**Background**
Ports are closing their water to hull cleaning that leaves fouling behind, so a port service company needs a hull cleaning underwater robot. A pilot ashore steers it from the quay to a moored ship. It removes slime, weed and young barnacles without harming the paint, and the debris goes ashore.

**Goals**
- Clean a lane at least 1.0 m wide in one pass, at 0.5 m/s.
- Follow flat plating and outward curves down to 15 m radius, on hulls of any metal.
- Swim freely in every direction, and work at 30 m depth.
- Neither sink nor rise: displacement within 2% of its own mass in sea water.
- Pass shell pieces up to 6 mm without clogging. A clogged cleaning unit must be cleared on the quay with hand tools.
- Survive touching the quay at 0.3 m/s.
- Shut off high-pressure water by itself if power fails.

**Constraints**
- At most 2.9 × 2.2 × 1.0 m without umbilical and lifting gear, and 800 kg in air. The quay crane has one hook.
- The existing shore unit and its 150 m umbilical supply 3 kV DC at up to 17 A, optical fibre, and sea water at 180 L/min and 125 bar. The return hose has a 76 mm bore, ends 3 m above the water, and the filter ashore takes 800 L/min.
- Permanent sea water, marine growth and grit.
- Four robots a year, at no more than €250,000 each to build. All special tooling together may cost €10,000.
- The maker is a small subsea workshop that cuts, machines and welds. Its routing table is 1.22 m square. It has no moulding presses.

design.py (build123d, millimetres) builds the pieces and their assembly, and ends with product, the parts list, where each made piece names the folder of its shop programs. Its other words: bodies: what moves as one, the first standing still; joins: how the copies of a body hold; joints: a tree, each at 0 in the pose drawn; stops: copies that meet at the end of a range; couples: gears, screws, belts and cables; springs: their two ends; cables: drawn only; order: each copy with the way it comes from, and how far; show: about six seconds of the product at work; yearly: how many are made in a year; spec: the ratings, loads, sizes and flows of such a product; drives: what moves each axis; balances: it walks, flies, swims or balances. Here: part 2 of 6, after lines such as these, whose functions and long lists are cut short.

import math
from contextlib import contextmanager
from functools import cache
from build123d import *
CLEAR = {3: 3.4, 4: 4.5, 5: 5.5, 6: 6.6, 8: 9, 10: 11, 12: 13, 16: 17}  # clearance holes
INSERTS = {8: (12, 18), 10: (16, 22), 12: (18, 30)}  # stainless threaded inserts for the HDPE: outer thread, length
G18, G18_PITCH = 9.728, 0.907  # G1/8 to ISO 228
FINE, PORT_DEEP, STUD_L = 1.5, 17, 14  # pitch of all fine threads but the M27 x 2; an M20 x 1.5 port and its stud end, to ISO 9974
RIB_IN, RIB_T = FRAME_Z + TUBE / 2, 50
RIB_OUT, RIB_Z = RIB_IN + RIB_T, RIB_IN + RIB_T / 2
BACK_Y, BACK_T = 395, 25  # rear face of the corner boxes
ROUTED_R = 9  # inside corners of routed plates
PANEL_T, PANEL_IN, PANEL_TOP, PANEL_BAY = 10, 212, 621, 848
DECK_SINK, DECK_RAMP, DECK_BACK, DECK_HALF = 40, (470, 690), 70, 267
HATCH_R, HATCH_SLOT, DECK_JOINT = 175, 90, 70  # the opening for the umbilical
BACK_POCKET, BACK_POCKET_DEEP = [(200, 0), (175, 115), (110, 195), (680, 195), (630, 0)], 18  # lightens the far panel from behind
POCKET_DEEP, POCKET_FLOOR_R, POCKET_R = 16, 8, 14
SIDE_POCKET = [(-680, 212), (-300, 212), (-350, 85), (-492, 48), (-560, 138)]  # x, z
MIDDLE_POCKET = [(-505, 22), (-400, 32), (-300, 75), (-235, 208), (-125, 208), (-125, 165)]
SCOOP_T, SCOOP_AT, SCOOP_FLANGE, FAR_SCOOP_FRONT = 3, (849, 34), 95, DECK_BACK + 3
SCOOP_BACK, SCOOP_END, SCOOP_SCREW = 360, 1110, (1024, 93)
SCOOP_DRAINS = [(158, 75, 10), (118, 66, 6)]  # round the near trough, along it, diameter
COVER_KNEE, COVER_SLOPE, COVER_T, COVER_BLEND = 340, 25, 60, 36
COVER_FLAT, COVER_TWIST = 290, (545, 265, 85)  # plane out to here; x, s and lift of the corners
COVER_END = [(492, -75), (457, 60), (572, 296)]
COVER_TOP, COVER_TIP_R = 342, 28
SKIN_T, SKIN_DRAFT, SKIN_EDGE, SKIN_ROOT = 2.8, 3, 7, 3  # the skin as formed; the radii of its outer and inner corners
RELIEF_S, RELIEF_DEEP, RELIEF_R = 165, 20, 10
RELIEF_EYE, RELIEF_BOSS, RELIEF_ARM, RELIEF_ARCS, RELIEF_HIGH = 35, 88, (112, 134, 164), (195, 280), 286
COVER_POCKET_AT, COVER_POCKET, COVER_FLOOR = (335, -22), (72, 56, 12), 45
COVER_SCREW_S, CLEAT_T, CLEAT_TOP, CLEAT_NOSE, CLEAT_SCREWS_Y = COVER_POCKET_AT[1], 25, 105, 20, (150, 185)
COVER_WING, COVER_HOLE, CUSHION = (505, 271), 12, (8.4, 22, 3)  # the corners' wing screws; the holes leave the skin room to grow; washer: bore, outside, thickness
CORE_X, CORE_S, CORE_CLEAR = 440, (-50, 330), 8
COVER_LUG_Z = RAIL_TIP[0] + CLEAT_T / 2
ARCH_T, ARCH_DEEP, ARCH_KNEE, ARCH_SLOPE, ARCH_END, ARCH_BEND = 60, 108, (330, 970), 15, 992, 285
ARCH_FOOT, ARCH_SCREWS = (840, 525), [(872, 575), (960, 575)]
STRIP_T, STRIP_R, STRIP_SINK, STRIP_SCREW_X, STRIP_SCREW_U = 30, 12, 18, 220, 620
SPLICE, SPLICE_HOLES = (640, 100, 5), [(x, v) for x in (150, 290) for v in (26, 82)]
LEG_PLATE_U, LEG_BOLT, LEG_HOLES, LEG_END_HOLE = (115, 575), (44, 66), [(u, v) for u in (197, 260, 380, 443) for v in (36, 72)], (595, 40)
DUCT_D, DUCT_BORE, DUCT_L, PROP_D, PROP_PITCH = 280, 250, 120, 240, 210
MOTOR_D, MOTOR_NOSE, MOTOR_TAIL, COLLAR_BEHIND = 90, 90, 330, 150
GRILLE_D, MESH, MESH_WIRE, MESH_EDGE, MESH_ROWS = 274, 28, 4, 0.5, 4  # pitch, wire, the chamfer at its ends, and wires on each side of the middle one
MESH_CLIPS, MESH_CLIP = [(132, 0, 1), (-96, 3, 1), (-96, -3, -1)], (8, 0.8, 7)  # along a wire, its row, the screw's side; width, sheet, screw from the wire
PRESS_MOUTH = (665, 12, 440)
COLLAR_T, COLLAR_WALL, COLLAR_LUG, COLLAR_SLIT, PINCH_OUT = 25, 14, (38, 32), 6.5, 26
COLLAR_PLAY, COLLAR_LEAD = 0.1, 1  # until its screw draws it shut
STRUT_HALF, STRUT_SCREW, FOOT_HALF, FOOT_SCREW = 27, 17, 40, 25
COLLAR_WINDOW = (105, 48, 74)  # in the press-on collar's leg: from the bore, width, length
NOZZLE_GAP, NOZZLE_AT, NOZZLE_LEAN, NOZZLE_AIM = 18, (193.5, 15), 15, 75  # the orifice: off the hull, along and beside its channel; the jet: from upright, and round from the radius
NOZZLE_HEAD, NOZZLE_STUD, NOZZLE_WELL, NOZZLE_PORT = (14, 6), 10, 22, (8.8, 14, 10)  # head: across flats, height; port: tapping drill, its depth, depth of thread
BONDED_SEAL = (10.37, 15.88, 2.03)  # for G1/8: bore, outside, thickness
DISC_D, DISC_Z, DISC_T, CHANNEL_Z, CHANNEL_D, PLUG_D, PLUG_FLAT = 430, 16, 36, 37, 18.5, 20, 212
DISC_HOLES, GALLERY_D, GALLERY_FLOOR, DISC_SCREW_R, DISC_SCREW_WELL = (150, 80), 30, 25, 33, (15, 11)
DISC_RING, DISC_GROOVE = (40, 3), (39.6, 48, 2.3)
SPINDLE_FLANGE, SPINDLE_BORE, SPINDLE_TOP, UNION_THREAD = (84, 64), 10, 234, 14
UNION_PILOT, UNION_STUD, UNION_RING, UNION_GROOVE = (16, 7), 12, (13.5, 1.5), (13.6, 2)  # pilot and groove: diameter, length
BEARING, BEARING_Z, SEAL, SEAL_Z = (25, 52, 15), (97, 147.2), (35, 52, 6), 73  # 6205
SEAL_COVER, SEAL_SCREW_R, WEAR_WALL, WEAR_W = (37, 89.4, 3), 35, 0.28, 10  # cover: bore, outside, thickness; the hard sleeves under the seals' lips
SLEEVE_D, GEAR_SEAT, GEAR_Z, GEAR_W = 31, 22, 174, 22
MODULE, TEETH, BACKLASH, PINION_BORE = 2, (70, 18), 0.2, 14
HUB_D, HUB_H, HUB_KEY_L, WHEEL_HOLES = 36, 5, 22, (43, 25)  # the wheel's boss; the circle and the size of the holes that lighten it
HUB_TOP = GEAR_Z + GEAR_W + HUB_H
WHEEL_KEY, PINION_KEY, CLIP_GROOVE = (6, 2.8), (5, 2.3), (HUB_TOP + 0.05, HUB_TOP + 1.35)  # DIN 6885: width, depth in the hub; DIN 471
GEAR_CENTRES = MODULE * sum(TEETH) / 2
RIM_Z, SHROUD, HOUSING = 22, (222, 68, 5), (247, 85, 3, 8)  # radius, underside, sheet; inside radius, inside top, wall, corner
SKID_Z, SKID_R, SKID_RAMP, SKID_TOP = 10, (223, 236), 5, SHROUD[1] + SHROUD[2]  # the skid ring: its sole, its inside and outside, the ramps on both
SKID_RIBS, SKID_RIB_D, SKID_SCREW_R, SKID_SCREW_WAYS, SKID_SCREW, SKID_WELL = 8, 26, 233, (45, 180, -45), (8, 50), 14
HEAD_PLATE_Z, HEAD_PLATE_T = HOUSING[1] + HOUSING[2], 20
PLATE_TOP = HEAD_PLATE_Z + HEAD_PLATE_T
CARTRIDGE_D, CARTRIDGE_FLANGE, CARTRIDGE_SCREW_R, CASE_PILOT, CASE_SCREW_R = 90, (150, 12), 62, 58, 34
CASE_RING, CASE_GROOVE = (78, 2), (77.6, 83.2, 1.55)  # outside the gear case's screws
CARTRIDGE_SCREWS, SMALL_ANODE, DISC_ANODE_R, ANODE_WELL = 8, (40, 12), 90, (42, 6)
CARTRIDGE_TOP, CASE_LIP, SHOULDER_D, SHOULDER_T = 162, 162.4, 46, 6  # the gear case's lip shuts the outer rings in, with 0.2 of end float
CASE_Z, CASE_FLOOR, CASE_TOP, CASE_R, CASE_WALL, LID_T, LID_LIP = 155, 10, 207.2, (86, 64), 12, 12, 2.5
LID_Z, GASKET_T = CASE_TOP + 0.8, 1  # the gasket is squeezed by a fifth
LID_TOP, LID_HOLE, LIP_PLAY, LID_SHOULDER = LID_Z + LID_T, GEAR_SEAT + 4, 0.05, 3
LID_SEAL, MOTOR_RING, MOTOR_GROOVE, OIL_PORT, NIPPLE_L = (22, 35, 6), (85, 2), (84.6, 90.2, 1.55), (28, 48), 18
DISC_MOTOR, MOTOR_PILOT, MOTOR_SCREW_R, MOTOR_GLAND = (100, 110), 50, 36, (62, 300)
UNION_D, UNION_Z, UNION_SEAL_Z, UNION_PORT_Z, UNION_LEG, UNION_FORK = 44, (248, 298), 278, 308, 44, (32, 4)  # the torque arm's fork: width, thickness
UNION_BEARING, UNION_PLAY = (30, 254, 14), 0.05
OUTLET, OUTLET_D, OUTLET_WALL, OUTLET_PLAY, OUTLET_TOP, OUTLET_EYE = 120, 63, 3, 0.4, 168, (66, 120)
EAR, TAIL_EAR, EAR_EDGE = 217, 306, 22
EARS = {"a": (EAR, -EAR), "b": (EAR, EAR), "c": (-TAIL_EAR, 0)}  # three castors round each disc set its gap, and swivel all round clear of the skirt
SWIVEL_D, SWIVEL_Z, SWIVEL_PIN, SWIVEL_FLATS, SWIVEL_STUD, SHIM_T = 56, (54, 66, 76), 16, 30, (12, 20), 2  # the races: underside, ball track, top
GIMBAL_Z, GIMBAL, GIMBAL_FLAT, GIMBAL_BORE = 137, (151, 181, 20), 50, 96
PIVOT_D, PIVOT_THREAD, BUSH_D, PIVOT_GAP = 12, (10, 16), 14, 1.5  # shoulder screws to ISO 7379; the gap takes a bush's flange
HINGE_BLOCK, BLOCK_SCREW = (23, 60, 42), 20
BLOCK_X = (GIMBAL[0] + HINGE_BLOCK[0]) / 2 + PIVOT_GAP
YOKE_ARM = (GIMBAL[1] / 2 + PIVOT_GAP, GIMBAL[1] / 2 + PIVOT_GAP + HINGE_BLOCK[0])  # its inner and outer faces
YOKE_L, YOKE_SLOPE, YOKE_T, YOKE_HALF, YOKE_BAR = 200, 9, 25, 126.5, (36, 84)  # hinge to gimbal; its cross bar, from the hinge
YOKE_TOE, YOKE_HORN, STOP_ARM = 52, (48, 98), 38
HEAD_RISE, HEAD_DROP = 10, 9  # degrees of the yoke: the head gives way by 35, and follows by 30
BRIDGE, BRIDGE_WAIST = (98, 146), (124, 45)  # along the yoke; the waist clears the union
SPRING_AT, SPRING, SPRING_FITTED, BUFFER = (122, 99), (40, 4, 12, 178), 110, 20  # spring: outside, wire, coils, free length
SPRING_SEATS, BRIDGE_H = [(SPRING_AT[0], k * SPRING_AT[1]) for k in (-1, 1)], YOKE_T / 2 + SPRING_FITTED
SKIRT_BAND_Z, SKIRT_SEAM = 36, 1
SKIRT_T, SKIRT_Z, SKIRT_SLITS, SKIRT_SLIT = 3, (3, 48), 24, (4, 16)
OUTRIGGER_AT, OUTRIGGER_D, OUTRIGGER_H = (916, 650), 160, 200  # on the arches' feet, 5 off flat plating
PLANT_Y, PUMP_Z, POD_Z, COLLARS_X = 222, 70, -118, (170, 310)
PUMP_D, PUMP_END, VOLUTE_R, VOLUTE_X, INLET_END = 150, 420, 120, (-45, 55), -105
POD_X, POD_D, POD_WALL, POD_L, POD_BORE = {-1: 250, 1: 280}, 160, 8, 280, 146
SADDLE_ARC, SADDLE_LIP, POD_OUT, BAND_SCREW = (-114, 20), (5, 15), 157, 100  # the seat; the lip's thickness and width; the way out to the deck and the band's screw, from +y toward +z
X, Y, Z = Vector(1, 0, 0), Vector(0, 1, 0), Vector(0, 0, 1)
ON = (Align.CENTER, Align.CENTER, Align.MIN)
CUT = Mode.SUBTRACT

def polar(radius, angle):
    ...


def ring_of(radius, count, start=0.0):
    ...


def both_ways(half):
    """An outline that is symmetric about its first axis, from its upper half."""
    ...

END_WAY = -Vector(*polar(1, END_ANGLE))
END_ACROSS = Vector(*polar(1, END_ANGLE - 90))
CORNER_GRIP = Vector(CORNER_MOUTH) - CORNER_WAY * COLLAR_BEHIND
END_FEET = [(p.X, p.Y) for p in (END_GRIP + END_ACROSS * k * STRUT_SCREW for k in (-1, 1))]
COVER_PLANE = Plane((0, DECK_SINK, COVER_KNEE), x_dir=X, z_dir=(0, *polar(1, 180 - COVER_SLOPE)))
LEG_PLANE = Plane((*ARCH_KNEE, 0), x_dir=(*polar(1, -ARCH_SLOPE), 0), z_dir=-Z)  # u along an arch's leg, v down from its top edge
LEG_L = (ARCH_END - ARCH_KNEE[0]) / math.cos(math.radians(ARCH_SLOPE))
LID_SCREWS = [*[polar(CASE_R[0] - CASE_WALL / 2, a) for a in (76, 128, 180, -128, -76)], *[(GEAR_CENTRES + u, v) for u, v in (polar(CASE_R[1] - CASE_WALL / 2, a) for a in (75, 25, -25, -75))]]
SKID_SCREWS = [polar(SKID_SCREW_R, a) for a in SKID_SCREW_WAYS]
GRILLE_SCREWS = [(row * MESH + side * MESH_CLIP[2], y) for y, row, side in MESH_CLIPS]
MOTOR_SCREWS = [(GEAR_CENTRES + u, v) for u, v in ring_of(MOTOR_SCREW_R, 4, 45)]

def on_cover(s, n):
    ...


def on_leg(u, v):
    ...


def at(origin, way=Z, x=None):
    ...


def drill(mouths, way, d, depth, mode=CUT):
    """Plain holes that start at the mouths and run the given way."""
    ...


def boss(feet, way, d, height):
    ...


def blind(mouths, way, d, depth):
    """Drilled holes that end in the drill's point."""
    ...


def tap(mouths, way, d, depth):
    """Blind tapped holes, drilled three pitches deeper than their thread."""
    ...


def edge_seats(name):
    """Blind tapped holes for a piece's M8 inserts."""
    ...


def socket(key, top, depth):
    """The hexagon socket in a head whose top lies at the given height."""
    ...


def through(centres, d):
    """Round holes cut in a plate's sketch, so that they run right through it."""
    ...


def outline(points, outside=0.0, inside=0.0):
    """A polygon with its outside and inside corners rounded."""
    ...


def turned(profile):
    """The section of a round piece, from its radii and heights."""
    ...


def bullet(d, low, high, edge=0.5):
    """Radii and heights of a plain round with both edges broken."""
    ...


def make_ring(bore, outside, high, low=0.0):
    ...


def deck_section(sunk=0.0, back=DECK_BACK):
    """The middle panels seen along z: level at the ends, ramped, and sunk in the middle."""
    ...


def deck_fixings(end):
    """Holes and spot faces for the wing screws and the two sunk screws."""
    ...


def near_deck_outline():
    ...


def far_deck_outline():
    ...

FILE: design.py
def deck_pockets():
    with BuildSketch() as pockets:
        with BuildLine():
            Polyline(*MIDDLE_POCKET[::-1], *[(x, -z) for x, z in MIDDLE_POCKET])
            ThreePointArc(MIDDLE_POCKET[-1], (-HATCH_R - 30, 0), (MIDDLE_POCKET[-1][0], -MIDDLE_POCKET[-1][1]))
        make_face()
        fillet(pockets.vertices(), POCKET_R)
        for side in (-1, 1):
            add(outline([(x, side * z) for x, z in SIDE_POCKET], POCKET_R, POCKET_R))
    return pockets.sketch


def make_near_deck_panel():
    with BuildPart() as hollows:
        extrude(Plane.XZ.offset(20) * deck_pockets(), amount=-DECK_BACK - 20)
        extrude(deck_section(POCKET_DEEP, DECK_BACK + 10), amount=DECK_HALF, both=True, mode=CUT)
        fillet([edge for edge in hollows.edges() if edge.bounding_box().min.Y > 0 and len([f for f in hollows.faces() if edge in f.edges() and f.bounding_box().min.Y < 0]) == 1], POCKET_FLOOR_R)
    with BuildPart() as panel:
        extrude(deck_section(), amount=DECK_HALF + 1, both=True)
        extrude(Plane.XZ * near_deck_outline(), amount=DECK_BACK + 1, both=True, mode=Mode.INTERSECT)
        add(hollows.part, mode=CUT)
        deck_fixings(-1)
    return panel.part


def back_pocket():
    return outline(both_ways(BACK_POCKET), POCKET_R, POCKET_R)


def make_far_deck_panel():
    with BuildPart() as panel:
        extrude(deck_section(), amount=DECK_HALF + 1, both=True)
        extrude(Plane.XZ * far_deck_outline(), amount=DECK_BACK + 1, both=True, mode=Mode.INTERSECT)
        extrude(Plane.XZ.offset(-DECK_BACK) * back_pocket(), amount=BACK_POCKET_DEEP, dir=-Y, mode=CUT)
        deck_fixings(1)
    return panel.part


def scoop_frame(x, y):
    """A place in the robot's plan, across and along the scoop."""
    away = Vector(x - SCOOP_AT[0], y - SCOOP_AT[1])
    return away.dot(END_ACROSS), away.dot(-END_WAY)


def scoop(front, drains=()):
    """A rolled trough along z that leads an end thruster's wash out through the deck; it begins at the depth front."""
    radius = RIB_IN - SCOOP_T
    with BuildLine() as section:
        Line((SCOOP_FLANGE, radius, -400), (0, radius, -400))
        ThreePointArc((0, radius, -400), (-radius, 0, -400), (0, -radius, -400))
        Line((0, -radius, -400), (SCOOP_FLANGE, -radius, -400))
    with BuildPart() as limits:
        extrude(Plane.XZ * outline([scoop_frame(x, y) for x, y in ((0, front), (SCOOP_END, front), (SCOOP_END, SCOOP_BACK), (0, SCOOP_BACK))]), amount=RIB_OUT, both=True)
    with BuildPart() as trough:
        for edge in section.edges():
            inside = (Face.extrude(edge, Z * 1000) & limits.part).faces()[0]
            thicken(inside, amount=SCOOP_T, normal_override=Vector(min(inside.center().X, 0), inside.center().Y, 0).normalized())
        for feet, d in ((END_FEET, CLEAR[8]), ([SCOOP_SCREW], CLEAR[6])):
            drill([(u, -RIB_IN, v) for u, v in (scoop_frame(*foot) for foot in feet)], Y, d, 2 * RIB_IN)
        for angle, along, d in drains:
            drill([(0, 0, along)], Vector(*polar(1, 90 + angle)), d, RIB_OUT)
    return trough.part


def make_near_scoop():
    return scoop(SCOOP_AT[1], SCOOP_DRAINS)


def make_far_scoop():
    return scoop(FAR_SCOOP_FRONT)


def cover_twist(x, s):
    """The cover's corners sweep out to the rails."""
    return COVER_TWIST[2] * (max(abs(x) - COVER_FLAT, 0) / (COVER_TWIST[0] - COVER_FLAT) * max(s, 0) / COVER_TWIST[1]) ** 2


def cover_fall(s):
    """The cover's face levels out into the deck."""
    return (-s if s < -COVER_BLEND else max(COVER_BLEND - s, 0) ** 2 / (4 * COVER_BLEND)) * math.tan(math.radians(COVER_SLOPE))


def cover_normal(x, s):
    height = lambda x, s: cover_twist(x, s) - cover_fall(s)
    return Vector(height(x - 0.5, s) - height(x + 0.5, s), height(x, s - 0.5) - height(x, s + 0.5), 1).normalized()


def below_surface(height):
    steps = list(range(-100, 361, 20))
    with BuildPart() as blank:
        for x in range(-580, 581, 40):
            with BuildSketch(Plane.YZ.offset(x)):
                with BuildLine():
                    face = Edge.make_spline([(s, height(x, s)) for s in steps], parameters=steps)
                    add(face)
                    Polyline(face @ 0, (steps[0], -2 * COVER_T), (steps[-1], -2 * COVER_T), face @ 1)
                make_face()
        loft()
    return blank.part


@cache
def cover_slab(inset):
    return below_surface(lambda x, s: cover_twist(x, s) - cover_fall(s) - inset / cover_normal(x, s).Z)


def behind_cover():
    return below_surface(lambda x, s: cover_twist(x, s) - COVER_T)


def cover_outline():
    with BuildSketch() as plan:
        with BuildLine():
            for k in (-1, 1):
                end = ThreePointArc(*[(k * x, s) for x, s in COVER_END])
                TangentArc((k * COVER_FLAT, COVER_TOP), end @ 1, tangent=(k, 0))
            for x, s in (COVER_END[0], (COVER_FLAT, COVER_TOP)):
                Line((-x, s), (x, s))
        make_face()
        fillet([v for v in plan.vertices() if abs(v.X) > COVER_END[2][0] - 1], COVER_TIP_R)
    return plan.sketch


def cover_relief():
    with BuildSketch() as relief:
        with BuildLine():
            for start in (180, 60, -60):
                arm = ThreePointArc(*[polar(r, start - 60 * k) for k, r in enumerate(RELIEF_ARM)])
                Line(arm @ 1, polar(RELIEF_ARM[0], start - 120))
        make_face()
        with BuildSketch(mode=Mode.ADD):
            Circle(RELIEF_ARCS[1])
            Circle(RELIEF_ARCS[0], mode=CUT)
            Rectangle(2 * RELIEF_ARCS[1] + 2, RELIEF_HIGH, mode=Mode.INTERSECT)
        fillet([v for v in relief.vertices() if abs(v.Y) > 1 or v.X < 0], RELIEF_R)
        Circle(RELIEF_BOSS, mode=CUT)
        Circle(RELIEF_EYE)
    return Pos(0, RELIEF_S) * relief.sketch


def cover_pockets():
    with BuildSketch() as pockets:
        with Locations(*[(k * COVER_POCKET_AT[0], COVER_POCKET_AT[1]) for k in (-1, 1)]):
            RectangleRounded(*COVER_POCKET)
    return pockets.sketch


def drafted(face, low, high, angle, inset):
    """A prism that narrows upward by the angle. With no inset it has the face's size at z = 0."""
    with BuildPart() as prism:
        extrude(Pos(0, 0, low) * face, amount=high - low, dir=Z)
        draft(prism.faces().filter_by(Axis.Z, reverse=True), Plane.XY.offset(-inset / math.sin(math.radians(abs(angle)))), angle)
    return prism.part


def cover_hollow(face, depth, inset):
    with BuildPart() as hollow:
        add(drafted(face, -depth - inset, SKIN_EDGE, -SKIN_DRAFT, inset))
        fillet(hollow.edges().group_by(Axis.Z)[0], SKIN_ROOT + inset)
    return hollow.part


@cache
def cover_body(inset):
    """The cover's outside, or, drawn in by the skin, the shape that it is formed over."""
    with BuildPart() as body:
        add(drafted(cover_outline().face(), -COVER_T - 10 - inset, 3 * COVER_T, SKIN_DRAFT, inset))
        add(cover_slab(inset), mode=Mode.INTERSECT)
        for plan, depth in ((cover_relief(), RELIEF_DEEP), (cover_pockets(), COVER_FLOOR)):
            add([cover_hollow(face, depth, inset) for face in plan.faces()], mode=CUT)
        fillet([edge for edge in body.faces().filter_by(GeomType.BSPLINE).edges() if edge.center().Y > COVER_END[0][1] + 5], SKIN_EDGE - inset)
    return body.part


def wing_seat(end):
    """On the cover's face, where that stands square to the rail; z points out of it."""
    x, s = end * COVER_WING[0], COVER_WING[1]
    spot, way = (COVER_PLANE.from_local_coords(v) for v in ((x, s, cover_twist(x, s)), cover_normal(x, s)))
    return Location(COVER_PLANE).inverse() * at((spot.X, spot.Y, COVER_LUG_Z), (way.X, way.Y - DECK_SINK, 0))


def make_side_cover():
    """A hard skin, vacuum formed, with a return at both ends and along the top; a screw holds each of its four corners."""
    with BuildPart() as cover:
        add(cover_body(0))
        add(cover_body(SKIN_T), mode=CUT)
        split(bisect_by=Plane(COVER_PLANE.to_local_coords(Vector(0, 0, DECK_HALF + 2)), z_dir=(0, *polar(1, COVER_SLOPE))))
        add(behind_cover(), mode=CUT)
        for end in (-1, 1):
            drill([(end * COVER_POCKET_AT[0], COVER_SCREW_S, -COVER_FLOOR)], -Z, COVER_HOLE, SKIN_T)
            with Locations(wing_seat(end)):
                Cylinder(COVER_HOLE / 2, 4 * SKIN_T, mode=CUT)
    return cover.part


def core_outline():
    (low, high), (x, s), (wide, long, _) = CORE_S, COVER_POCKET_AT, COVER_POCKET
    left, right, top = x - wide / 2 - CORE_CLEAR, x + wide / 2 + CORE_CLEAR, s + long / 2 + CORE_CLEAR
    half = [(left, low), (left, top), (right, top), (right, low), (CORE_X, low), (CORE_X, high - 14), (COVER_FLAT, high)]
    return outline([*half, *[(-x, s) for x, s in reversed(half)]], 6, 20)


def core_pockets():
    with BuildSketch() as pockets:
        add(cover_relief())
        offset(amount=CORE_CLEAR)
    return pockets.sketch


def make_cover_core():
    """Buoyancy foam, glued into the skin."""
    with BuildPart() as core:
        extrude(Plane.XY.offset(-COVER_T) * core_outline(), amount=3 * COVER_T, dir=Z)
        add(cover_slab(SKIN_T), mode=Mode.INTERSECT)
        extrude(Plane.XY.offset(-RELIEF_DEEP - SKIN_T) * core_pockets(), amount=2 * RELIEF_DEEP, dir=Z, mode=CUT)
    return core.part


def lug_nose():
    """The middle of the face that the skin lies on, and the way that it faces."""
    seat = Location(COVER_PLANE) * wing_seat(1) * Pos(0, 0, -SKIN_T - 0.15)
    return seat.position, Plane(seat).z_dir


def make_cover_cleat():
    """Stands on a rib; its slanted edge carries the cover's core, and its nose the floor of a pocket in the skin."""
    floor, low, high, back = -COVER_FLOOR - SKIN_T, COVER_SCREW_S - CLEAT_NOSE, COVER_SCREW_S + CLEAT_NOSE, CLEAT_SCREWS_Y[1] + 15
    front = [on_cover(*p) for p in ((CLEAT_TOP, -COVER_T), (high, -COVER_T), (high, floor), (low, floor))]
    with BuildPart() as cleat:
        extrude(outline([(front[-1][0] + 10, RIB_OUT), (back, RIB_OUT), (back, RIB_OUT + 40), *front], inside=ROUTED_R), amount=CLEAT_T / 2, both=True)
        edge_seats("Cover cleat")
    return cleat.part


# ---------------------------------------------------------------- guard arches


def make_arch_half():
    lean, top = math.radians(ARCH_SLOPE), ARCH_KNEE[1]
    armpit = on_leg((ARCH_FOOT[0] - ARCH_KNEE[0] + ARCH_DEEP * math.sin(lean)) / math.cos(lean), ARCH_DEEP)
    with BuildPart() as arch:
        with BuildSketch() as side:
            add(outline([(0, top), ARCH_KNEE, on_leg(LEG_L, 0), (ARCH_END, ARCH_FOOT[1]), ARCH_FOOT, armpit, (ARCH_KNEE[0] - ARCH_DEEP * math.tan(lean / 2), top - ARCH_DEEP), (0, top - ARCH_DEEP)], inside=40))
            fillet(side.vertices().sort_by_distance((*ARCH_KNEE, 0))[0], ARCH_BEND)
            through([*[(x, top - v) for x, v in SPLICE_HOLES], *[on_leg(*hole) for hole in (LEG_BOLT, *LEG_HOLES, LEG_END_HOLE)]], CLEAR[8])
            through(ARCH_SCREWS, CLEAR[12])
            through([(OUTRIGGER_AT[0] + u, OUTRIGGER_AT[1] + v) for u, v in castor_holes()], INSERTS[10][0])
        extrude(amount=ARCH_T / 2, both=True)
        edge_seats("Arch half")
    return arch.part


def strip_screws():
    """The mouths of a rub strip's screws, and the ways that they point."""
    half = [(Vector(STRIP_SCREW_X, ARCH_KNEE[1] + STRIP_T), -Y), (Vector(*on_leg(STRIP_SCREW_U, -STRIP_T)), LEG_PLANE.y_dir)]
    return [(Vector(k * p.X, p.Y), Vector(k * way.X, way.Y)) for k in (-1, 1) for p, way in half]


def strip_path():
    knee = (ARCH_KNEE[0] + STRIP_T / 2 * math.tan(math.radians(ARCH_SLOPE / 2)), ARCH_KNEE[1] + STRIP_T / 2)
    tip = on_leg(LEG_L, -STRIP_T / 2)
    return [(-tip[0], tip[1]), (-knee[0], knee[1]), knee, tip]


def make_rub_strip():
    with BuildPart() as strip:
        with BuildLine() as path:
            FilletPolyline(*strip_path(), radius=ARCH_BEND + STRIP_T / 2)
        with BuildSketch(Plane((*strip_path()[0], 0), x_dir=Z, z_dir=(*polar(1, ARCH_SLOPE), 0))):
            RectangleRounded(ARCH_T, STRIP_T, STRIP_R)
        sweep(path=path.wire())
        with Locations(*[at(mouth, -way) for mouth, way in strip_screws()]):
            CounterSinkHole(CLEAR[8] / 2, STRIP_SINK / 2, STRIP_T + 1, 90)
    return strip.part


def make_splice_plate():
    with BuildPart() as plate:
        with BuildSketch():
            RectangleRounded(*SPLICE[:2], 4)
            through([(k * x, ARCH_DEEP / 2 - v) for x, v in SPLICE_HOLES for k in (-1, 1)], CLEAR[8])
        extrude(amount=SPLICE[2] / 2, both=True)
    return plate.part


def make_leg_plate():
    with BuildPart() as plate:
        with BuildSketch():
            with Locations((sum(LEG_PLATE_U) / 2, 0)):
                RectangleRounded(LEG_PLATE_U[1] - LEG_PLATE_U[0], SPLICE[1], 4)
            through([(u, v - ARCH_DEEP / 2) for u, v in LEG_HOLES], CLEAR[8])
        extrude(amount=SPLICE[2] / 2, both=True)
    return plate.part


# ---------------------------------------------------------------- thrusters: the duct's mouth is z = 0, the motor lies below


def make_thruster():
    outer, inner, motor = DUCT_D / 2, DUCT_BORE / 2, MOTOR_D / 2
    with BuildPart() as thruster:
        with BuildSketch(Plane.XZ):
            with BuildLine():
                Polyline((inner, 0), (outer - 2, 0))
                ThreePointArc((outer - 2, 0), (outer, -DUCT_L / 2), (outer - 2, 4 - DUCT_L))
                ThreePointArc((outer - 2, 4 - DUCT_L), (outer - 6, -DUCT_L), (outer - 10, 2 - DUCT_L))
                Polyline((outer - 10, 2 - DUCT_L), (inner, 25 - DUCT_L), (inner, 0))
            make_face()
            Polygon((8.1, -MOTOR_NOSE), (30, -MOTOR_NOSE), (motor, -MOTOR_NOSE - 15), (motor, 22 - MOTOR_TAIL), (motor - 12, 6 - MOTOR_TAIL), (11, 6 - MOTOR_TAIL), (11, -MOTOR_TAIL), (0, -MOTOR_TAIL),
                    (0, -MOTOR_NOSE - 40), (8.1, -MOTOR_NOSE - 40), align=None)
        revolve(axis=Axis.Z)
        with PolarLocations((motor + inner) / 2 + 1, 3, 60):
            with Locations((0, 0, 14 - DUCT_L)):
                Box(inner - motor + 14, 8, 18)
        drill([(*p, 0) for p in GRILLE_SCREWS], -Z, 4, 12)
    return thruster.part


@cache
def make_right_propeller():
    with BuildPart() as blade:
        for radius, chord in ((16, 34), (55, 66), (90, 78), (PROP_D / 2 - 4, 58)):
            with BuildSketch(Plane.YZ.offset(radius)):
                with Locations((0, -55)):
                    Ellipse(chord / 2, 4.5 - radius / 45, rotation=math.degrees(math.atan2(PROP_PITCH, 2 * math.pi * radius)))
        loft()
    with BuildPart() as screw:
        revolve(turned([(0, -16), (10, -16), (24, -26), (30, -40), (30, 2 - MOTOR_NOSE), (8, 2 - MOTOR_NOSE), (8, -MOTOR_NOSE - 40), (0, -MOTOR_NOSE - 40)]), Axis.Z)
        with PolarLocations(0, 4):
            add(blade.part)
    return screw.part


def make_left_propeller():
    with BuildPart() as screw:
        add(make_right_propeller())
        mirror(about=Plane.XZ, mode=Mode.REPLACE)
    return screw.part


def wire_length(row):
    return 2 * round(math.sqrt((GRILLE_D / 2) ** 2 - (row * MESH) ** 2))


def make_grille_wire(row):
    """Along z; the rows count from the middle of the grille."""
    with BuildPart() as wire:
        Cylinder(MESH_WIRE / 2, wire_length(row))
        chamfer(wire.edges().filter_by(GeomType.CIRCLE), MESH_EDGE)
    return wire.part


def make_mesh_clip():
    """A half saddle on z = 0, over a wire that lies along x."""
    wide, sheet, screw = MESH_CLIP
    with BuildPart() as clip:
        with BuildSketch(Plane.YZ):
            SlotCenterToCenter(MESH_WIRE, MESH_WIRE + 2 * sheet, rotation=90)
            Rectangle(screw + wide / 2, sheet, align=(Align.MIN, Align.MIN))
            SlotCenterToCenter(MESH_WIRE, MESH_WIRE, rotation=90, mode=CUT)
        extrude(amount=wide / 2, both=True)
        split(bisect_by=Plane.XY)
        drill([(0, screw, 0)], Z, CLEAR[4], sheet)
    return clip.part


def collar(bore, legs, half, screw):
    """A slit collar about z. legs: how far it reaches along -y and, for a strut, +y; each leg ends in two tapped holes."""
    radius, (lug, jaws) = bore / 2, COLLAR_LUG
    with BuildPart() as clamp:
        with BuildSketch() as side:
            Circle(radius + COLLAR_WALL)
            with Locations((0, -legs[0])):
                Rectangle(2 * half, sum(legs), align=(Align.CENTER, Align.MIN))
            Rectangle(radius + lug, jaws, align=(Align.MIN, Align.CENTER))
            fillet([v for v in side.vertices() if abs(math.hypot(v.X, v.Y) - radius - COLLAR_WALL) < 0.01 and abs(v.Y) > 1 and v.X < radius], 6)
            Circle(radius + COLLAR_PLAY / 2, mode=CUT)
        extrude(amount=COLLAR_T / 2, both=True)
        chamfer([e for e in clamp.edges().filter_by(GeomType.CIRCLE) if e.is_closed], COLLAR_LEAD)
        Box(radius + lug, COLLAR_SLIT, COLLAR_T, align=(Align.MIN, Align.CENTER, Align.CENTER), mode=CUT)
        fillet([e for e in clamp.edges().filter_by(Axis.Z) if abs(abs(e.center().Y) - jaws / 2) < 0.01 and e.center().X < radius + lug - 1], 6)
        drill([(radius + PINCH_OUT, jaws / 2, 0)], -Y, CLEAR[8], jaws / 2)
        drill([(radius + PINCH_OUT, 0, 0)], -Y, 8, jaws / 2)
        for leg, way in zip(legs, (1, -1)):
            tap([(k * screw, -way * leg, 0) for k in (-1, 1)], Y * way, 8, 22 if leg - radius > 30 else 14)
    return clamp.part

def collar_window():
    return Pos(0, -COLLAR_WINDOW[0]) * RectangleRounded(*COLLAR_WINDOW[1:], ROUTED_R)


def make_press_collar():
    window = collar_window()
    with BuildPart() as clamp:
        add(collar(MOTOR_D, [PRESS_MOUTH[2] - RIB_OUT], FOOT_HALF, FOOT_SCREW))
        extrude(window, amount=COLLAR_T, both=True, mode=CUT)
    return clamp.part


def make_corner_strut():
    return collar(MOTOR_D, [BACK_Y - BACK_T - CORNER_GRIP.Y, CORNER_GRIP.Y - PANEL_T], STRUT_HALF, STRUT_SCREW)


def make_end_strut():
    return collar(MOTOR_D, [RIB_IN - SCOOP_T] * 2, STRUT_HALF, STRUT_SCREW)


def make_pump_collar():
    return collar(PUMP_D, [RIB_IN - PUMP_Z], FOOT_HALF, FOOT_SCREW)


def saddle_sector():
    with BuildSketch() as sector:
        Polygon((0, 0), *[polar(POD_D * 2, a) for a in (SADDLE_ARC[0], sum(SADDLE_ARC) / 2, SADDLE_ARC[1])], align=None)
    return sector.sketch


def make_pod_saddle():
    """Open toward the deck. A band draws the pod down on to it, round the lip on its face."""
    radius, foot = POD_D / 2, RIB_IN + POD_Z
    with BuildPart() as saddle:
        with BuildSketch(Plane.XY.offset(-COLLAR_T / 2)) as side:
            Circle(radius + COLLAR_WALL)
            with Locations((0, -foot)):
                Rectangle(2 * FOOT_HALF, foot, align=(Align.CENTER, Align.MIN))
            add(saddle_sector(), mode=Mode.INTERSECT)
            fillet(side.vertices().sort_by_distance((FOOT_HALF, -radius, 0))[0], 6)
            Circle(radius, mode=CUT)
        extrude(amount=COLLAR_T + SADDLE_LIP[1])
        add(make_ring(POD_D + 2 * SADDLE_LIP[0], 2 * POD_D, COLLAR_T + SADDLE_LIP[1], COLLAR_T / 2), mode=CUT)
        drill([(k * FOOT_SCREW, -foot, 0) for k in (-1, 1)], Y, 8, foot)  # M8, tapped right through
    return saddle.part


def band_plan(out):
    """Round the pod and its saddle's lip, and straight between them."""
    pod, lip, (start, end) = POD_D / 2 + out, POD_D / 2 + SADDLE_LIP[0] + out, SADDLE_ARC
    span = math.degrees(math.acos(pod / lip))
    with BuildSketch() as plan:
        with BuildLine():
            under, over = CenterArc((0, 0), lip, start, end - start), CenterArc((0, 0), pod, end + span, 360 + start - end - 2 * span)
            Line(under @ 1, over @ 0)
            Line(over @ 1, under @ 0)
        make_face()
    return plan.sketch


def make_pod_band():
    with BuildPart() as band:
        with BuildSketch():
            add(band_plan(0.8))
            add(band_plan(0), mode=CUT)
        extrude(amount=6, both=True)
        with PolarLocations(POD_D / 2 + 3.7, 1, BAND_SCREW):
            Box(7, 14, 9)
        boss([(*polar(POD_D / 2 + 4.2, BAND_SCREW), 0)], Vector(*polar(1, BAND_SCREW + 90)), 6, 12)
    return band.part


# ---------------------------------------------------------------- cleaning head


def nozzle_seats(turn):
    """The floors of the nozzles' wells; z is the jet, which leans into the turning (1: anticlockwise, seen from the union)."""
    (up, out), (along, beside) = polar(1, NOZZLE_LEAN), NOZZLE_AT
    jet = Vector(*polar(out, turn * NOZZLE_AIM), -up)
    seat = at(Vector(along, turn * beside, NOZZLE_GAP) - jet * (NOZZLE_HEAD[1] + BONDED_SEAL[2]), jet)
    return [Rot(0, 0, a) * seat for a in range(0, 360, 90)]


def make_jet_disc(turn=1):
    """The ports give the nozzles their aim. Nozzles and screw heads lie sunk in the face."""
    top = DISC_Z + DISC_T
    with BuildPart() as disc:
        with BuildSketch(Plane.XY.offset(DISC_Z)):
            Circle(DISC_D / 2)
            Rectangle(2 * PLUG_FLAT, 2 * PLUG_FLAT, mode=Mode.INTERSECT)
            through(ring_of(DISC_HOLES[0], 8, 22.5), DISC_HOLES[1])
            through(ring_of(DISC_SCREW_R, 4, 45), CLEAR[8])
        extrude(amount=DISC_T)
        drill([(0, 0, top)], -Z, GALLERY_D, top - GALLERY_FLOOR)
        add(make_ring(*DISC_GROOVE[:2], top, top - DISC_GROOVE[2]), mode=CUT)
        drill([(*p, DISC_Z) for p in ring_of(DISC_SCREW_R, 4, 45)], Z, *DISC_SCREW_WELL)
        for way in ring_of(1, 4):
            rim = Vector(*way) * PLUG_FLAT + Z * CHANNEL_Z
            drill([rim], -Vector(*way), CHANNEL_D, PLUG_FLAT - 10)
            drill([rim], -Vector(*way), PLUG_D, PORT_DEEP)  # M20 x 1.5
        for seat in nozzle_seats(turn):
            jet = Plane(seat).z_dir
            drill([seat.position], jet, NOZZLE_WELL, DISC_T)
            drill([seat.position], -jet, G18, NOZZLE_PORT[2])  # G1/8, with a flat seat to ISO 1179
            blind([seat.position], -jet, *NOZZLE_PORT[:2])
        drill([(*p, top) for p in ring_of(DISC_ANODE_R, 2, 45)], -Z, *ANODE_WELL)
        tap([(*p, top - ANODE_WELL[1]) for p in ring_of(DISC_ANODE_R, 2, 45)], -Z, 6, 10)
    return disc.part


def make_left_jet_disc():
    return make_jet_disc(-1)


def make_channel_plug():
    """DIN 908."""
    with BuildPart() as plug:
        revolve(turned([(0, -STUD_L), (9, -STUD_L), (PLUG_D / 2, 1 - STUD_L), (PLUG_D / 2, 0), (12.5, 0), (12.5, 4), (0, 4)]), Axis.Z)
        socket(10, 4, 7.5)
    return plug.part


def make_nozzle():
    """A straight nozzle, tightened on its bonded seal at z = 0; it sprays up. 15 L/min at 125 bar."""
    flats, high = NOZZLE_HEAD
    with BuildPart() as nozzle:
        revolve(turned([(0, -NOZZLE_STUD), (G18 / 2 - 0.6, -NOZZLE_STUD), (G18 / 2, 0.6 - NOZZLE_STUD), (G18 / 2, high - 1), (G18 / 2 - 1, high), (0, high)]), Axis.Z)
        with BuildSketch():
            RegularPolygon(flats / 2, 6, major_radius=False)
        extrude(amount=high - 1)
        drill([(0, 0, -NOZZLE_STUD)], Z, 5, NOZZLE_STUD + 2)
        drill([(0, 0, 0)], Z, 1.5, high)
    return nozzle.part


def spindle_profile():
    foot, seat = DISC_Z + DISC_T, BEARING[0] / 2
    return [(GALLERY_D / 2 - 0.5, foot - 5), (GALLERY_D / 2 - 0.02, foot - 4.5), (GALLERY_D / 2 - 0.02, foot), *bullet(SPINDLE_FLANGE[0], foot, SPINDLE_FLANGE[1]),
            (SEAL[0] / 2, SPINDLE_FLANGE[1]), (SEAL[0] / 2, BEARING_Z[0] - SHOULDER_T), (SLEEVE_D / 2, BEARING_Z[0] - 1), (SLEEVE_D / 2, BEARING_Z[0]),
            (seat, BEARING_Z[0]), (seat, GEAR_Z - 1), (seat - 1, GEAR_Z), (GEAR_SEAT / 2 - 0.015, GEAR_Z), (GEAR_SEAT / 2 - 0.015, SPINDLE_TOP - 0.8), (GEAR_SEAT / 2 - 0.8, SPINDLE_TOP)]


def union_port():
    """The bore that centres the union's rotor, with a lead-in for its O-ring."""
    radius, deep = UNION_PILOT[0] / 2, UNION_PILOT[1]
    return [(radius + 0.5, SPINDLE_TOP), (radius, SPINDLE_TOP - 1.5), (radius, SPINDLE_TOP - deep)]


def make_spindle():
    """The union's drag tightens its thread: right-handed in the side heads, left-handed in the middle one."""
    foot = DISC_Z + DISC_T
    with BuildPart() as spindle:
        revolve(turned([(SPINDLE_BORE / 2, foot - 5), *spindle_profile(), (SPINDLE_BORE / 2, SPINDLE_TOP)]), Axis.Z)
        revolve(turned([(0, SPINDLE_TOP), *union_port(), (0, SPINDLE_TOP - UNION_PILOT[1])]), Axis.Z, mode=CUT)
        drill([(0, 0, SPINDLE_TOP - UNION_PILOT[1])], -Z, UNION_THREAD, UNION_STUD + 2)  # M14 x 1.5
        blind([(0, 0, SPINDLE_TOP - UNION_PILOT[1])], -Z, UNION_THREAD - FINE, UNION_STUD + 6)
        add(make_ring(GEAR_SEAT - 1, GEAR_SEAT + 1, *CLIP_GROOVE[::-1]), mode=CUT)
        with BuildSketch(Plane.YZ.offset(GEAR_SEAT / 2 - 3.5)):
            with Locations((0, (GEAR_Z + HUB_TOP) / 2)):
                SlotOverall(HUB_KEY_L, WHEEL_KEY[0], rotation=90)  # DIN 6885
        extrude(amount=4, mode=CUT)
        drill([(*p, foot) for p in ring_of(DISC_SCREW_R, 4, 45)], Z, 8, SPINDLE_FLANGE[1] - foot)
    return spindle.part


def cartridge_profiles():
    """The bearing housing's outside and its bore, both from the bottom up."""
    low, top, flange, seat = SEAL_Z, CARTRIDGE_TOP, PLATE_TOP + CARTRIDGE_FLANGE[1], BEARING[1] / 2
    shoulders = SEAL_Z + SEAL[2] + 0.2, BEARING_Z[0]
    outside = [(CARTRIDGE_D / 2 - 1.2, low), (CARTRIDGE_D / 2 - 0.2, low + 1), (CARTRIDGE_D / 2 - 0.2, PLATE_TOP), *bullet(CARTRIDGE_FLANGE[0], PLATE_TOP, flange),
               (CARTRIDGE_D / 2, flange), (CARTRIDGE_D / 2, CASE_Z - 0.5), (CARTRIDGE_D / 2 - 0.5, CASE_Z), (CASE_PILOT / 2 - 0.02, CASE_Z), (CASE_PILOT / 2 - 0.02, top - 0.8), (CASE_PILOT / 2 - 0.8, top)]
    bore = [(seat + 0.4, low), (seat, low + 1), (seat, shoulders[0]), (SHOULDER_D / 2, shoulders[0]), (SHOULDER_D / 2, shoulders[1]), (seat, shoulders[1]), (seat, top - 1), (seat + 0.6, top)]
    return outside, bore


def make_bearing_housing():
    outside, bore = cartridge_profiles()
    with BuildPart() as housing:
        revolve(turned([*outside, *bore[::-1]]), Axis.Z)
        drill([(*p, PLATE_TOP) for p in ring_of(CARTRIDGE_SCREW_R, CARTRIDGE_SCREWS)], Z, 6, CARTRIDGE_FLANGE[1])
        tap([(*p, CASE_Z) for p in ring_of(CASE_SCREW_R, 4, 45)], -Z, 6, 13)
        tap([(*p, SEAL_Z) for p in ring_of(SEAL_SCREW_R, 4)], Z, 4, 9)
    return housing.part


def make_seal_cover():
    """Holds the shaft seal in against the oil, and centres the shroud; the V-ring runs on its underside."""
    bore, outside, thick = SEAL_COVER
    with BuildPart() as cover:
        add(make_ring(bore, outside, SEAL_Z, SEAL_Z - thick))
        drill([(*p, SEAL_Z) for p in ring_of(SEAL_SCREW_R, 4)], -Z, CLEAR[4], thick)
    return cover.part


def make_v_ring():
    """Stands on the spindle's flange, turns with it, and flings grit off before it reaches the shaft seal."""
    shaft, high = SEAL[0] / 2, SEAL_Z - SEAL_COVER[2] - SPINDLE_FLANGE[1] + 0.2
    with BuildPart() as ring:
        revolve(turned([(shaft - 0.5, 0), (shaft + 4, 0), (shaft + 4, 3.5), (shaft + 1.5, 3.8), (shaft + 4.5, high - 0.6), (shaft + 4, high), (shaft - 0.5, 4.2)]), Axis.Z)
    return ring.part


def wear_sleeve(shaft):
    return make_ring(shaft - 0.06, shaft + 2 * WEAR_WALL, WEAR_W)


def make_bearing_sleeve():
    return make_ring(BEARING[0] + 0.1, SLEEVE_D, BEARING_Z[1], BEARING_Z[0] + BEARING[2])


def make_bearing_spacer():
    return make_ring(SHOULDER_D, BEARING[1] - 0.2, BEARING_Z[1], BEARING_Z[0] + BEARING[2])


def make_bearing_inner():
    """An open 6205; it runs in the gear case's oil."""
    return make_ring(BEARING[0], 33.6, BEARING[2])


def make_bearing_outer():
    return make_ring(33.8, BEARING[1], BEARING[2])


def shaft_seal(size):
    shaft, bore, wide = size[0] / 2, size[1] / 2, size[2]
    with BuildPart() as seal:
        revolve(turned([(shaft + 1, 0), (bore, 0), (bore, wide), (bore - 1.8, wide), (bore - 1.8, 1.8), (shaft + 3, 1.8), (shaft + 2.5, wide - 1), (shaft, wide - 1.5), (shaft, wide - 2.5)]), Axis.Z)
    return seal.part


def make_lock_nut():
    with BuildPart() as nut:
        revolve(turned([(BEARING[0] / 2, 0), (16, 0), (19.5, 1.7), (19.5, 7), (17.5, 7), (17.5, 10.5), (BEARING[0] / 2, 10.5)]), Axis.Z)
        with PolarLocations(19.5, 4):
            Box(4, 5, 14, mode=CUT)
    return nut.part


def gear(teeth, bore, low, high):
    """An involute spur gear, 20 degrees, with a tooth on +x."""
    pitch = MODULE * teeth / 2
    base, root, tip = pitch * math.cos(math.radians(20)), pitch - 1.25 * MODULE, pitch + MODULE
    roll = lambda r: math.degrees(math.sqrt((r / base) ** 2 - 1) - math.acos(base / r)) if r > base else 0
    half = lambda r: 90 / teeth - math.degrees(BACKLASH / 2 / pitch) + roll(pitch) - roll(r)
    flank = [max(base, root), pitch, tip]
    with BuildPart() as wheel:
        with BuildSketch(Plane.XY.offset(low)):
            with BuildLine():
                for k in range(teeth):
                    middle = 360 * k / teeth
                    for way in (-1, 1):
                        ThreePointArc(*[polar(r, middle + way * half(r)) for r in flank])
                        if base > root:
                            Line(polar(root, middle + way * half(root)), polar(base, middle + way * half(root)))
                    RadiusArc(polar(tip, middle - half(tip)), polar(tip, middle + half(tip)), -tip)
                    RadiusArc(polar(root, middle + half(root)), polar(root, middle + 360 / teeth - half(root)), -root)
            make_face()
            Circle(bore / 2, mode=CUT)
        extrude(amount=high - low)
    return wheel.part


def keyway(bore, key):
    """To DIN 6885, right through a hub, on +x."""
    Box(bore / 2 + key[1], key[0], SPINDLE_TOP, align=(Align.MIN, Align.CENTER, Align.MIN), mode=CUT)


def make_gear_wheel():
    """Wheel and pinion are of quenched and tempered bar, and run in oil: at 45 N m the roots bear 35 and 50 MPa, the flanks 480."""
    with BuildPart() as wheel:
        add(gear(TEETH[0], GEAR_SEAT, GEAR_Z, GEAR_Z + GEAR_W))
        add(make_ring(GEAR_SEAT, HUB_D, HUB_TOP, GEAR_Z + GEAR_W))
        keyway(GEAR_SEAT, WHEEL_KEY)
        drill([(*p, GEAR_Z) for p in ring_of(WHEEL_HOLES[0], 8, 22.5)], Z, WHEEL_HOLES[1], GEAR_W)
    return wheel.part


def make_pinion():
    with BuildPart() as pinion:
        add(gear(TEETH[1], PINION_BORE, GEAR_Z - 1, GEAR_Z + GEAR_W + 1))
        keyway(PINION_BORE, PINION_KEY)
    return pinion.part


def parallel_key(size, length):
    with BuildPart() as key:
        with BuildSketch():
            SlotOverall(length, size)
        extrude(amount=size)
    return key.part


def circlip(groove, thick, wide):
    """A shaft circlip to DIN 471, sprung into its groove."""
    with BuildPart() as ring:
        with BuildSketch():
            Circle(groove / 2 + wide)
            Circle(groove / 2, mode=CUT)
            Rectangle(3, groove, align=(Align.CENTER, Align.MAX), mode=CUT)
        extrude(amount=thick)
    return ring.part


def case_outline(inset=0.0):
    """Round both gears, drawn in by the inset."""
    large, small = (r - inset for r in CASE_R)
    angle = math.degrees(math.acos((large - small) / GEAR_CENTRES))
    over, under = ([polar(large, a), (GEAR_CENTRES + polar(small, a)[0], polar(small, a)[1])] for a in (angle, -angle))
    with BuildSketch() as plan:
        with BuildLine():
            Line(*over)
            Line(*under)
            ThreePointArc(over[0], (-large, 0), under[0])
            ThreePointArc(over[1], (GEAR_CENTRES + small, 0), under[1])
        make_face()
    return plan.sketch


def make_gear_case():
    with BuildPart() as case:
        extrude(Plane.XY.offset(CASE_Z) * case_outline(), amount=CASE_TOP - CASE_Z, dir=Z)
        extrude(Plane.XY.offset(CASE_Z + CASE_FLOOR) * case_outline(CASE_WALL), amount=CASE_TOP - CASE_Z, dir=Z, mode=CUT)
        drill([(0, 0, CASE_Z)], Z, CASE_PILOT, CASE_LIP - CASE_Z)
        drill([(0, 0, CASE_Z)], Z, SHOULDER_D, CASE_FLOOR)
        add(make_ring(*CASE_GROOVE[:2], CASE_Z + CASE_GROOVE[2], CASE_Z), mode=CUT)
        drill([(*p, CASE_Z) for p in ring_of(CASE_SCREW_R, 4, 45)], Z, CLEAR[6], CASE_FLOOR)
        tap([(*p, CASE_TOP) for p in LID_SCREWS], -Z, 6, 14)
    return case.part


def make_gear_gasket():
    with BuildPart() as gasket:
        with BuildSketch():
            add(case_outline())
            add(case_outline(CASE_WALL), mode=CUT)
            through(LID_SCREWS, CLEAR[6])
        extrude(amount=GASKET_T)
    return gasket.part


def make_gear_lid():
    with BuildPart() as lid:
        extrude(Plane.XY.offset(LID_Z) * case_outline(), amount=LID_T, dir=Z)
        extrude(Plane.XY.offset(LID_Z - LID_LIP) * case_outline(CASE_WALL + LIP_PLAY), amount=LID_LIP, dir=Z)
        for centres, d in (([(0, 0)], LID_HOLE), ([(GEAR_CENTRES, 0)], MOTOR_PILOT), ([*LID_SCREWS, *MOTOR_SCREWS], CLEAR[6]), ([OIL_PORT], 8)):
            drill([(*p, LID_TOP) for p in centres], -Z, d, LID_T + LID_LIP)
        drill([(0, 0, LID_TOP - LID_SHOULDER)], -Z, LID_SEAL[1], LID_T + LID_LIP)  # the oil presses the seal on to this shoulder
        with Locations((GEAR_CENTRES, 0)):
            add(make_ring(*MOTOR_GROOVE[:2], LID_TOP, LID_TOP - MOTOR_GROOVE[2]), mode=CUT)
        tap([(0, -UNION_LEG, LID_TOP)], -Z, 6, 8)
    return lid.part


def make_oil_nipple():
    with BuildPart() as nipple:
        revolve(turned([(1.25, -8), (4, -8), (4, 5), (2.5, 5), (2.5, NIPPLE_L), (1.25, NIPPLE_L)]), Axis.Z)
        with BuildSketch():
            RegularPolygon(6, 6, major_radius=False)
            Circle(3, mode=CUT)
        extrude(amount=5)
    return nipple.part


def make_disc_motor():
    """It shares the gear case's oil, and has the bleed screw for both."""
    radius, top = DISC_MOTOR[0] / 2, LID_TOP + DISC_MOTOR[1]
    with BuildPart() as motor:
        revolve(turned([(9.1, LID_TOP - 4), (MOTOR_PILOT / 2 - 0.02, LID_TOP - 4), (MOTOR_PILOT / 2 - 0.02, LID_TOP), (radius, LID_TOP), (radius, LID_TOP + 16), (radius - 3, LID_TOP + 18),
                        (radius - 3, top - 6), (radius - 9, top), (0, top), (0, LID_TOP + 30), (9.1, LID_TOP + 30)]), Axis.Z)
        boss([(0, 0, MOTOR_GLAND[1])], X, 22, MOTOR_GLAND[0])
        drill([(*p, LID_TOP) for p in ring_of(MOTOR_SCREW_R, 4, 45)], Z, 6, 12)
    return motor.part


def make_motor_shaft():
    low, seat = GEAR_Z - 1, PINION_BORE / 2 - 0.01
    with BuildPart() as shaft:
        revolve(turned([(0, low - 4), (seat, low - 4), (seat, low - 1.1), (6.7, low - 1.1), (6.7, low), (seat, low), (seat, low + GEAR_W + 2), (9, low + GEAR_W + 2), (9, LID_TOP + 30), (0, LID_TOP + 30)]), Axis.Z)
        with BuildSketch(Plane.YZ.offset(PINION_BORE / 2 - 3)):
            with Locations((0, GEAR_Z + GEAR_W / 2)):
                SlotOverall(20, 5, rotation=90)
        extrude(amount=4, mode=CUT)
    return shaft.part


def make_union_rotor():
    (pilot, deep), (root, wide) = UNION_PILOT, UNION_GROOVE
    neck, tip, middle = SPINDLE_TOP - deep + 0.5, SPINDLE_TOP - deep + 0.5 - UNION_STUD, SPINDLE_TOP - deep / 2
    with BuildPart() as rotor:
        revolve(turned([(4, tip), (UNION_THREAD / 2, tip), (UNION_THREAD / 2, neck), (pilot / 2 - 0.02, neck), (pilot / 2 - 0.02, SPINDLE_TOP), (9, SPINDLE_TOP), (9, UNION_SEAL_Z), (4, UNION_SEAL_Z)]), Axis.Z)
        add(make_ring(root, pilot, middle + wide / 2, middle - wide / 2), mode=CUT)
        add(make_ring(18, UNION_BEARING[0], UNION_BEARING[1] + UNION_BEARING[2], UNION_BEARING[1]))
        with BuildSketch(Plane.XY.offset(SPINDLE_TOP)):
            RegularPolygon(11, 6, major_radius=False)
            Circle(4, mode=CUT)
        extrude(amount=10)
    return rotor.part


def make_union_body():
    """It rides on its rotor alone: the fork of its torque arm only straddles a rubber buffer on the lid."""
    (low, top), (wide, thick) = UNION_Z, UNION_FORK
    knee, tip, fork = -UNION_D / 2 - thick, -UNION_LEG - BUFFER / 2, LID_TOP + (BUFFER - thick) / 2
    with BuildPart() as body:
        revolve(turned([(0, low), *bullet(UNION_D, low, top, 2), (0, top)]), Axis.Z)
        with BuildSketch(Plane.YZ):
            Polygon((-12, low + 2 * thick), (knee - thick, low + 2 * thick), (knee - thick, fork + thick), (tip, fork + thick), (tip, fork), (knee, fork), (knee, low + thick), (-12, low + thick), align=None)
        extrude(amount=wide / 2, both=True)
        with BuildSketch(Plane.XY.offset(fork)):
            with Locations((0, tip)):
                SlotOverall(2 * BUFFER + 4, BUFFER - 0.2, rotation=90)
        extrude(amount=thick, mode=CUT)
        boss([(0, 0, top)], Z, 23, UNION_PORT_Z - top)
        drill([(0, 0, low)], Z, 18 + 2 * UNION_PLAY, UNION_SEAL_Z - low)
        drill([(0, 0, UNION_BEARING[1] - UNION_PLAY)], Z, UNION_BEARING[0] + 2 * UNION_PLAY, UNION_BEARING[2] + 2 * UNION_PLAY)
        drill([(0, 0, low)], Z, 8, UNION_PORT_Z - low)
    return body.part


def hub_plate(radius, low, high):
    with BuildPart() as plate:
        with BuildSketch(Plane.XY.offset(low)):
            Circle(radius)
            Circle(CARTRIDGE_D / 2, mode=CUT)
            through(ring_of(CARTRIDGE_SCREW_R, CARTRIDGE_SCREWS), CLEAR[6])
        extrude(amount=high - low)
    return plate.part


def make_shroud():
    return hub_plate(*SHROUD[:2], SKID_TOP)


def skid_outline():
    with BuildSketch() as plan:
        Circle(SKID_R[1])
        with Locations(*ring_of(SKID_SCREW_R, SKID_RIBS)):
            Circle(SKID_RIB_D / 2)
        fillet([v for v in plan.vertices() if abs(math.hypot(v.X, v.Y) - SKID_R[1]) < 0.01], ROUTED_R)
    return plan.sketch


def skid_posts():
    with BuildSketch() as posts:
        with PolarLocations(SKID_SCREW_R, SKID_RIBS):
            Rectangle(2 * SKID_RIB_D, SKID_WELL + 4)
        Circle(HOUSING[0] - HOUSING[3], mode=Mode.INTERSECT)
    return posts.sketch


def make_skid_ring():
    """The head's lowest hard part and the inner wall of its suction slot; ribs centre it in the housing, and posts stand on its roof.

    What its ramps ride over passes under the disc. The debris's way only widens: 10 under the sole, 11 up the ring, 12 over the shroud.
    With three screws out it comes off past the disc, and lays the slot open.
    """
    (inner, outer), ramp = SKID_R, SKID_Z + SKID_RAMP
    with BuildPart() as ring:
        extrude(Plane.XY.offset(RIM_Z) * skid_outline(), amount=SKID_TOP - RIM_Z, dir=Z)
        extrude(Plane.XY.offset(SKID_TOP) * skid_posts(), amount=HOUSING[1] - SKID_TOP, dir=Z)
        drill([(0, 0, 0)], Z, 2 * inner, HOUSING[1])
        revolve(turned([(inner, RIM_Z), (inner, ramp), (inner + SKID_RAMP, SKID_Z), (outer - SKID_RAMP, SKID_Z), (outer, ramp), (outer, RIM_Z)]), Axis.Z)
        drill([(*p, 0) for p in SKID_SCREWS], Z, SKID_WELL, HOUSING[1] - SKID_SCREW[1])
        drill([(*p, 0) for p in SKID_SCREWS], Z, CLEAR[SKID_SCREW[0]], HOUSING[1])
    return ring.part


def make_head_housing():
    radius, top, wall, corner = HOUSING
    with BuildPart() as cup:
        with BuildSketch(Plane.XZ):
            with BuildLine():
                inner = FilletPolyline((CARTRIDGE_D / 2, top), (radius, top), (radius, RIM_Z), radius=corner)
                outer = FilletPolyline((CARTRIDGE_D / 2, top + wall), (radius + wall, top + wall), (radius + wall, RIM_Z), radius=corner + wall)
                Line(inner @ 0, outer @ 0)
                Line(inner @ 1, outer @ 1)
            make_face()
        revolve(axis=Axis.Z)
        drill([(*p, top) for p in (*ring_of(CARTRIDGE_SCREW_R, CARTRIDGE_SCREWS), *ring_of(SKID_SCREW_R, SKID_RIBS))], Z, CLEAR[6], wall)  # it fits with its outlet on either side
        drill([(OUTLET, OUTLET, top)], Z, OUTLET_D + OUTLET_PLAY, wall)
    return cup.part


def make_shroud_spacer():
    return hub_plate(CARTRIDGE_FLANGE[0] / 2, SKID_TOP, HOUSING[1])


def make_head_plate():
    """Three tapered arms take the disc's suction to the rollers; the yoke's toes stop on the roots of the front two."""
    nose, corner, tail = BLOCK_X + HINGE_BLOCK[0] / 2 + 4, EAR + EAR_EDGE, -TAIL_EAR - EAR_EDGE
    half = [(nose, 40), (corner, EAR - 6), (corner, corner), (EAR - 6, corner), (OUTLET, OUTLET + 50), (YOKE_TOE - 12, YOKE_ARM[1]), (-40, 76), (-nose, 56), (tail, 18)]
    with BuildPart() as plate:
        with BuildSketch():
            add(outline(both_ways(half), 12, 30))
            with Locations((OUTLET, OUTLET)):
                Circle(OUTLET_EYE[1] / 2)
            Circle(CARTRIDGE_D / 2, mode=CUT)
            through([(OUTLET, OUTLET)], OUTLET_EYE[0])
            through(ring_of(CARTRIDGE_SCREW_R, CARTRIDGE_SCREWS), CLEAR[6])
            through([(OUTLET, -OUTLET), *SKID_SCREWS], 6)
            through(EARS.values(), SWIVEL_STUD[0])
            through([(j * BLOCK_X, k * BLOCK_SCREW) for j in (-1, 1) for k in (-1, 1)], 8)
        extrude(amount=HEAD_PLATE_T / 2, both=True)
    return plate.part


def make_outlet_stub():
    return make_ring(OUTLET_D - 2 * OUTLET_WALL, OUTLET_D, OUTLET_TOP, HOUSING[1])


def make_skirt():
    """A rubber strip wrapped round the housing; the suction draws water in through its slits."""
    radius = HOUSING[0] + HOUSING[2]
    with BuildPart() as skirt:
        add(make_ring(2 * radius, 2 * (radius + SKIRT_T), SKIRT_Z[1], SKIRT_Z[0]))
        with Locations((0, 0, SKIRT_Z[0])):
            with PolarLocations(radius, SKIRT_SLITS, 180 / SKIRT_SLITS):
                Box(20, *SKIRT_SLIT, align=ON, mode=CUT)
            with Locations((radius, 0)):
                Box(20, SKIRT_SEAM, SKIRT_Z[1], align=ON, mode=CUT)
    return skirt.part


def band_clamp(d, wide):
    """A worm-drive band, drawn tight on the diameter d."""
    with BuildPart() as band:
        add(make_ring(d, d + 1.4, wide / 2, -wide / 2))
        with Locations((d / 2 + 3.7, 0)):
            Box(7, 14, 9)
        boss([(d / 2 + 4.2, 0, 0)], Y, 6, 12)
    return band.part


def make_hinge_block():
    """About the gimbal's axis, which runs along x."""
    long, wide, high = HINGE_BLOCK
    with BuildPart() as block:
        with BuildSketch(Plane.XY.offset(PLATE_TOP - GIMBAL_Z)):
            Rectangle(long, wide)
            through([(0, k * BLOCK_SCREW) for k in (-1, 1)], CLEAR[8])
        extrude(amount=high)
        drill([(-long / 2, 0, 0)], X, BUSH_D, long)
    return block.part


def gimbal_pivots():
    """The ring's four flats, and the ways that they face."""
    return [(way * k * across / 2, way * k) for way, across in zip((X, Y), GIMBAL) for k in (-1, 1)]


def make_gimbal_ring():
    x, y, flat = GIMBAL[0] / 2, GIMBAL[1] / 2, GIMBAL_FLAT / 2
    with BuildPart() as ring:
        with BuildSketch():
            add(outline(both_ways([(x, flat), (flat, y), (-flat, y), (-x, flat)]), 10))
            Circle(GIMBAL_BORE / 2, mode=CUT)
        extrude(amount=GIMBAL[2] / 2, both=True)
        for mouth, way in gimbal_pivots():
            tap([mouth], -way, PIVOT_THREAD[0], PIVOT_THREAD[1] + 2.5)
    return ring.part


def make_head_yoke():
    """About its hinge. The horns behind it end its drop; its toes and its cross bar end the head's tilt."""
    (inner, outer), (horn, root), toe = YOKE_ARM, YOKE_HORN, YOKE_L + YOKE_TOE
    with BuildPart() as yoke:
        extrude(outline(both_ways([(YOKE_BAR[1], 40), (YOKE_L - 28, inner), (toe, inner), (toe, outer), (YOKE_L - 28, outer), (BRIDGE[1], YOKE_HALF), (-horn, YOKE_HALF), (-horn, root), (20, root), (YOKE_BAR[0], 75)]),
                        inside=ROUTED_R), amount=YOKE_T / 2, both=True)
        drill([(YOKE_L, -outer, 0)], Y, BUSH_D, 2 * outer)
        for side in (-1, 1):
            tap([(0, side * YOKE_HALF, 0)], Y * -side, PIVOT_THREAD[0], PIVOT_THREAD[1] + 2.5)
        tap([(*p, YOKE_T / 2) for p in SPRING_SEATS], -Z, 6, 9)
    return yoke.part


def flanged_bush(length):
    bore, outside = PIVOT_D / 2 + 0.03, BUSH_D / 2
    with BuildPart() as bush:
        revolve(turned([(bore, 1 - length), (outside - 0.4, 1 - length), (outside, 1.7 - length), (outside, 0), (10, 0), (10, 1), (bore, 1)]), Axis.Z)
    return bush.part


def stop_post_profile():
    """Hangs from the bridge, guides a spring, and meets the buffer when the head has risen."""
    top = round(BRIDGE_H - (Rot(0, -HEAD_RISE, 0) * Pos(SPRING_AT[0] + BUFFER / 2, 0, YOKE_T / 2 + BUFFER)).position.Z, 1)
    return [(3.2, -18), (4, -17.2), (4, -2), (3, -2), (3, 0), (14, 0), (14, 8), (9, 14), (9, top - 0.5), (8.5, top)]


def make_stop_post():
    profile = stop_post_profile()
    with BuildPart() as post:
        revolve(turned([(0, profile[0][1]), *profile, (0, profile[-1][1])]), Axis.Z)
        drill([(0, -9, 24)], Y, 5, 18)  # for a tommy bar
    return post.part


def make_buffer():
    with BuildPart() as buffer:
        revolve(turned([(0, -6), (3, -6), (3, 0), (BUFFER / 2, 0), (BUFFER / 2, BUFFER), (0, BUFFER)]), Axis.Z)
    return buffer.part


def make_head_spring():
    return make_ring(SPRING[0] - 2 * SPRING[1], SPRING[0], SPRING_FITTED)
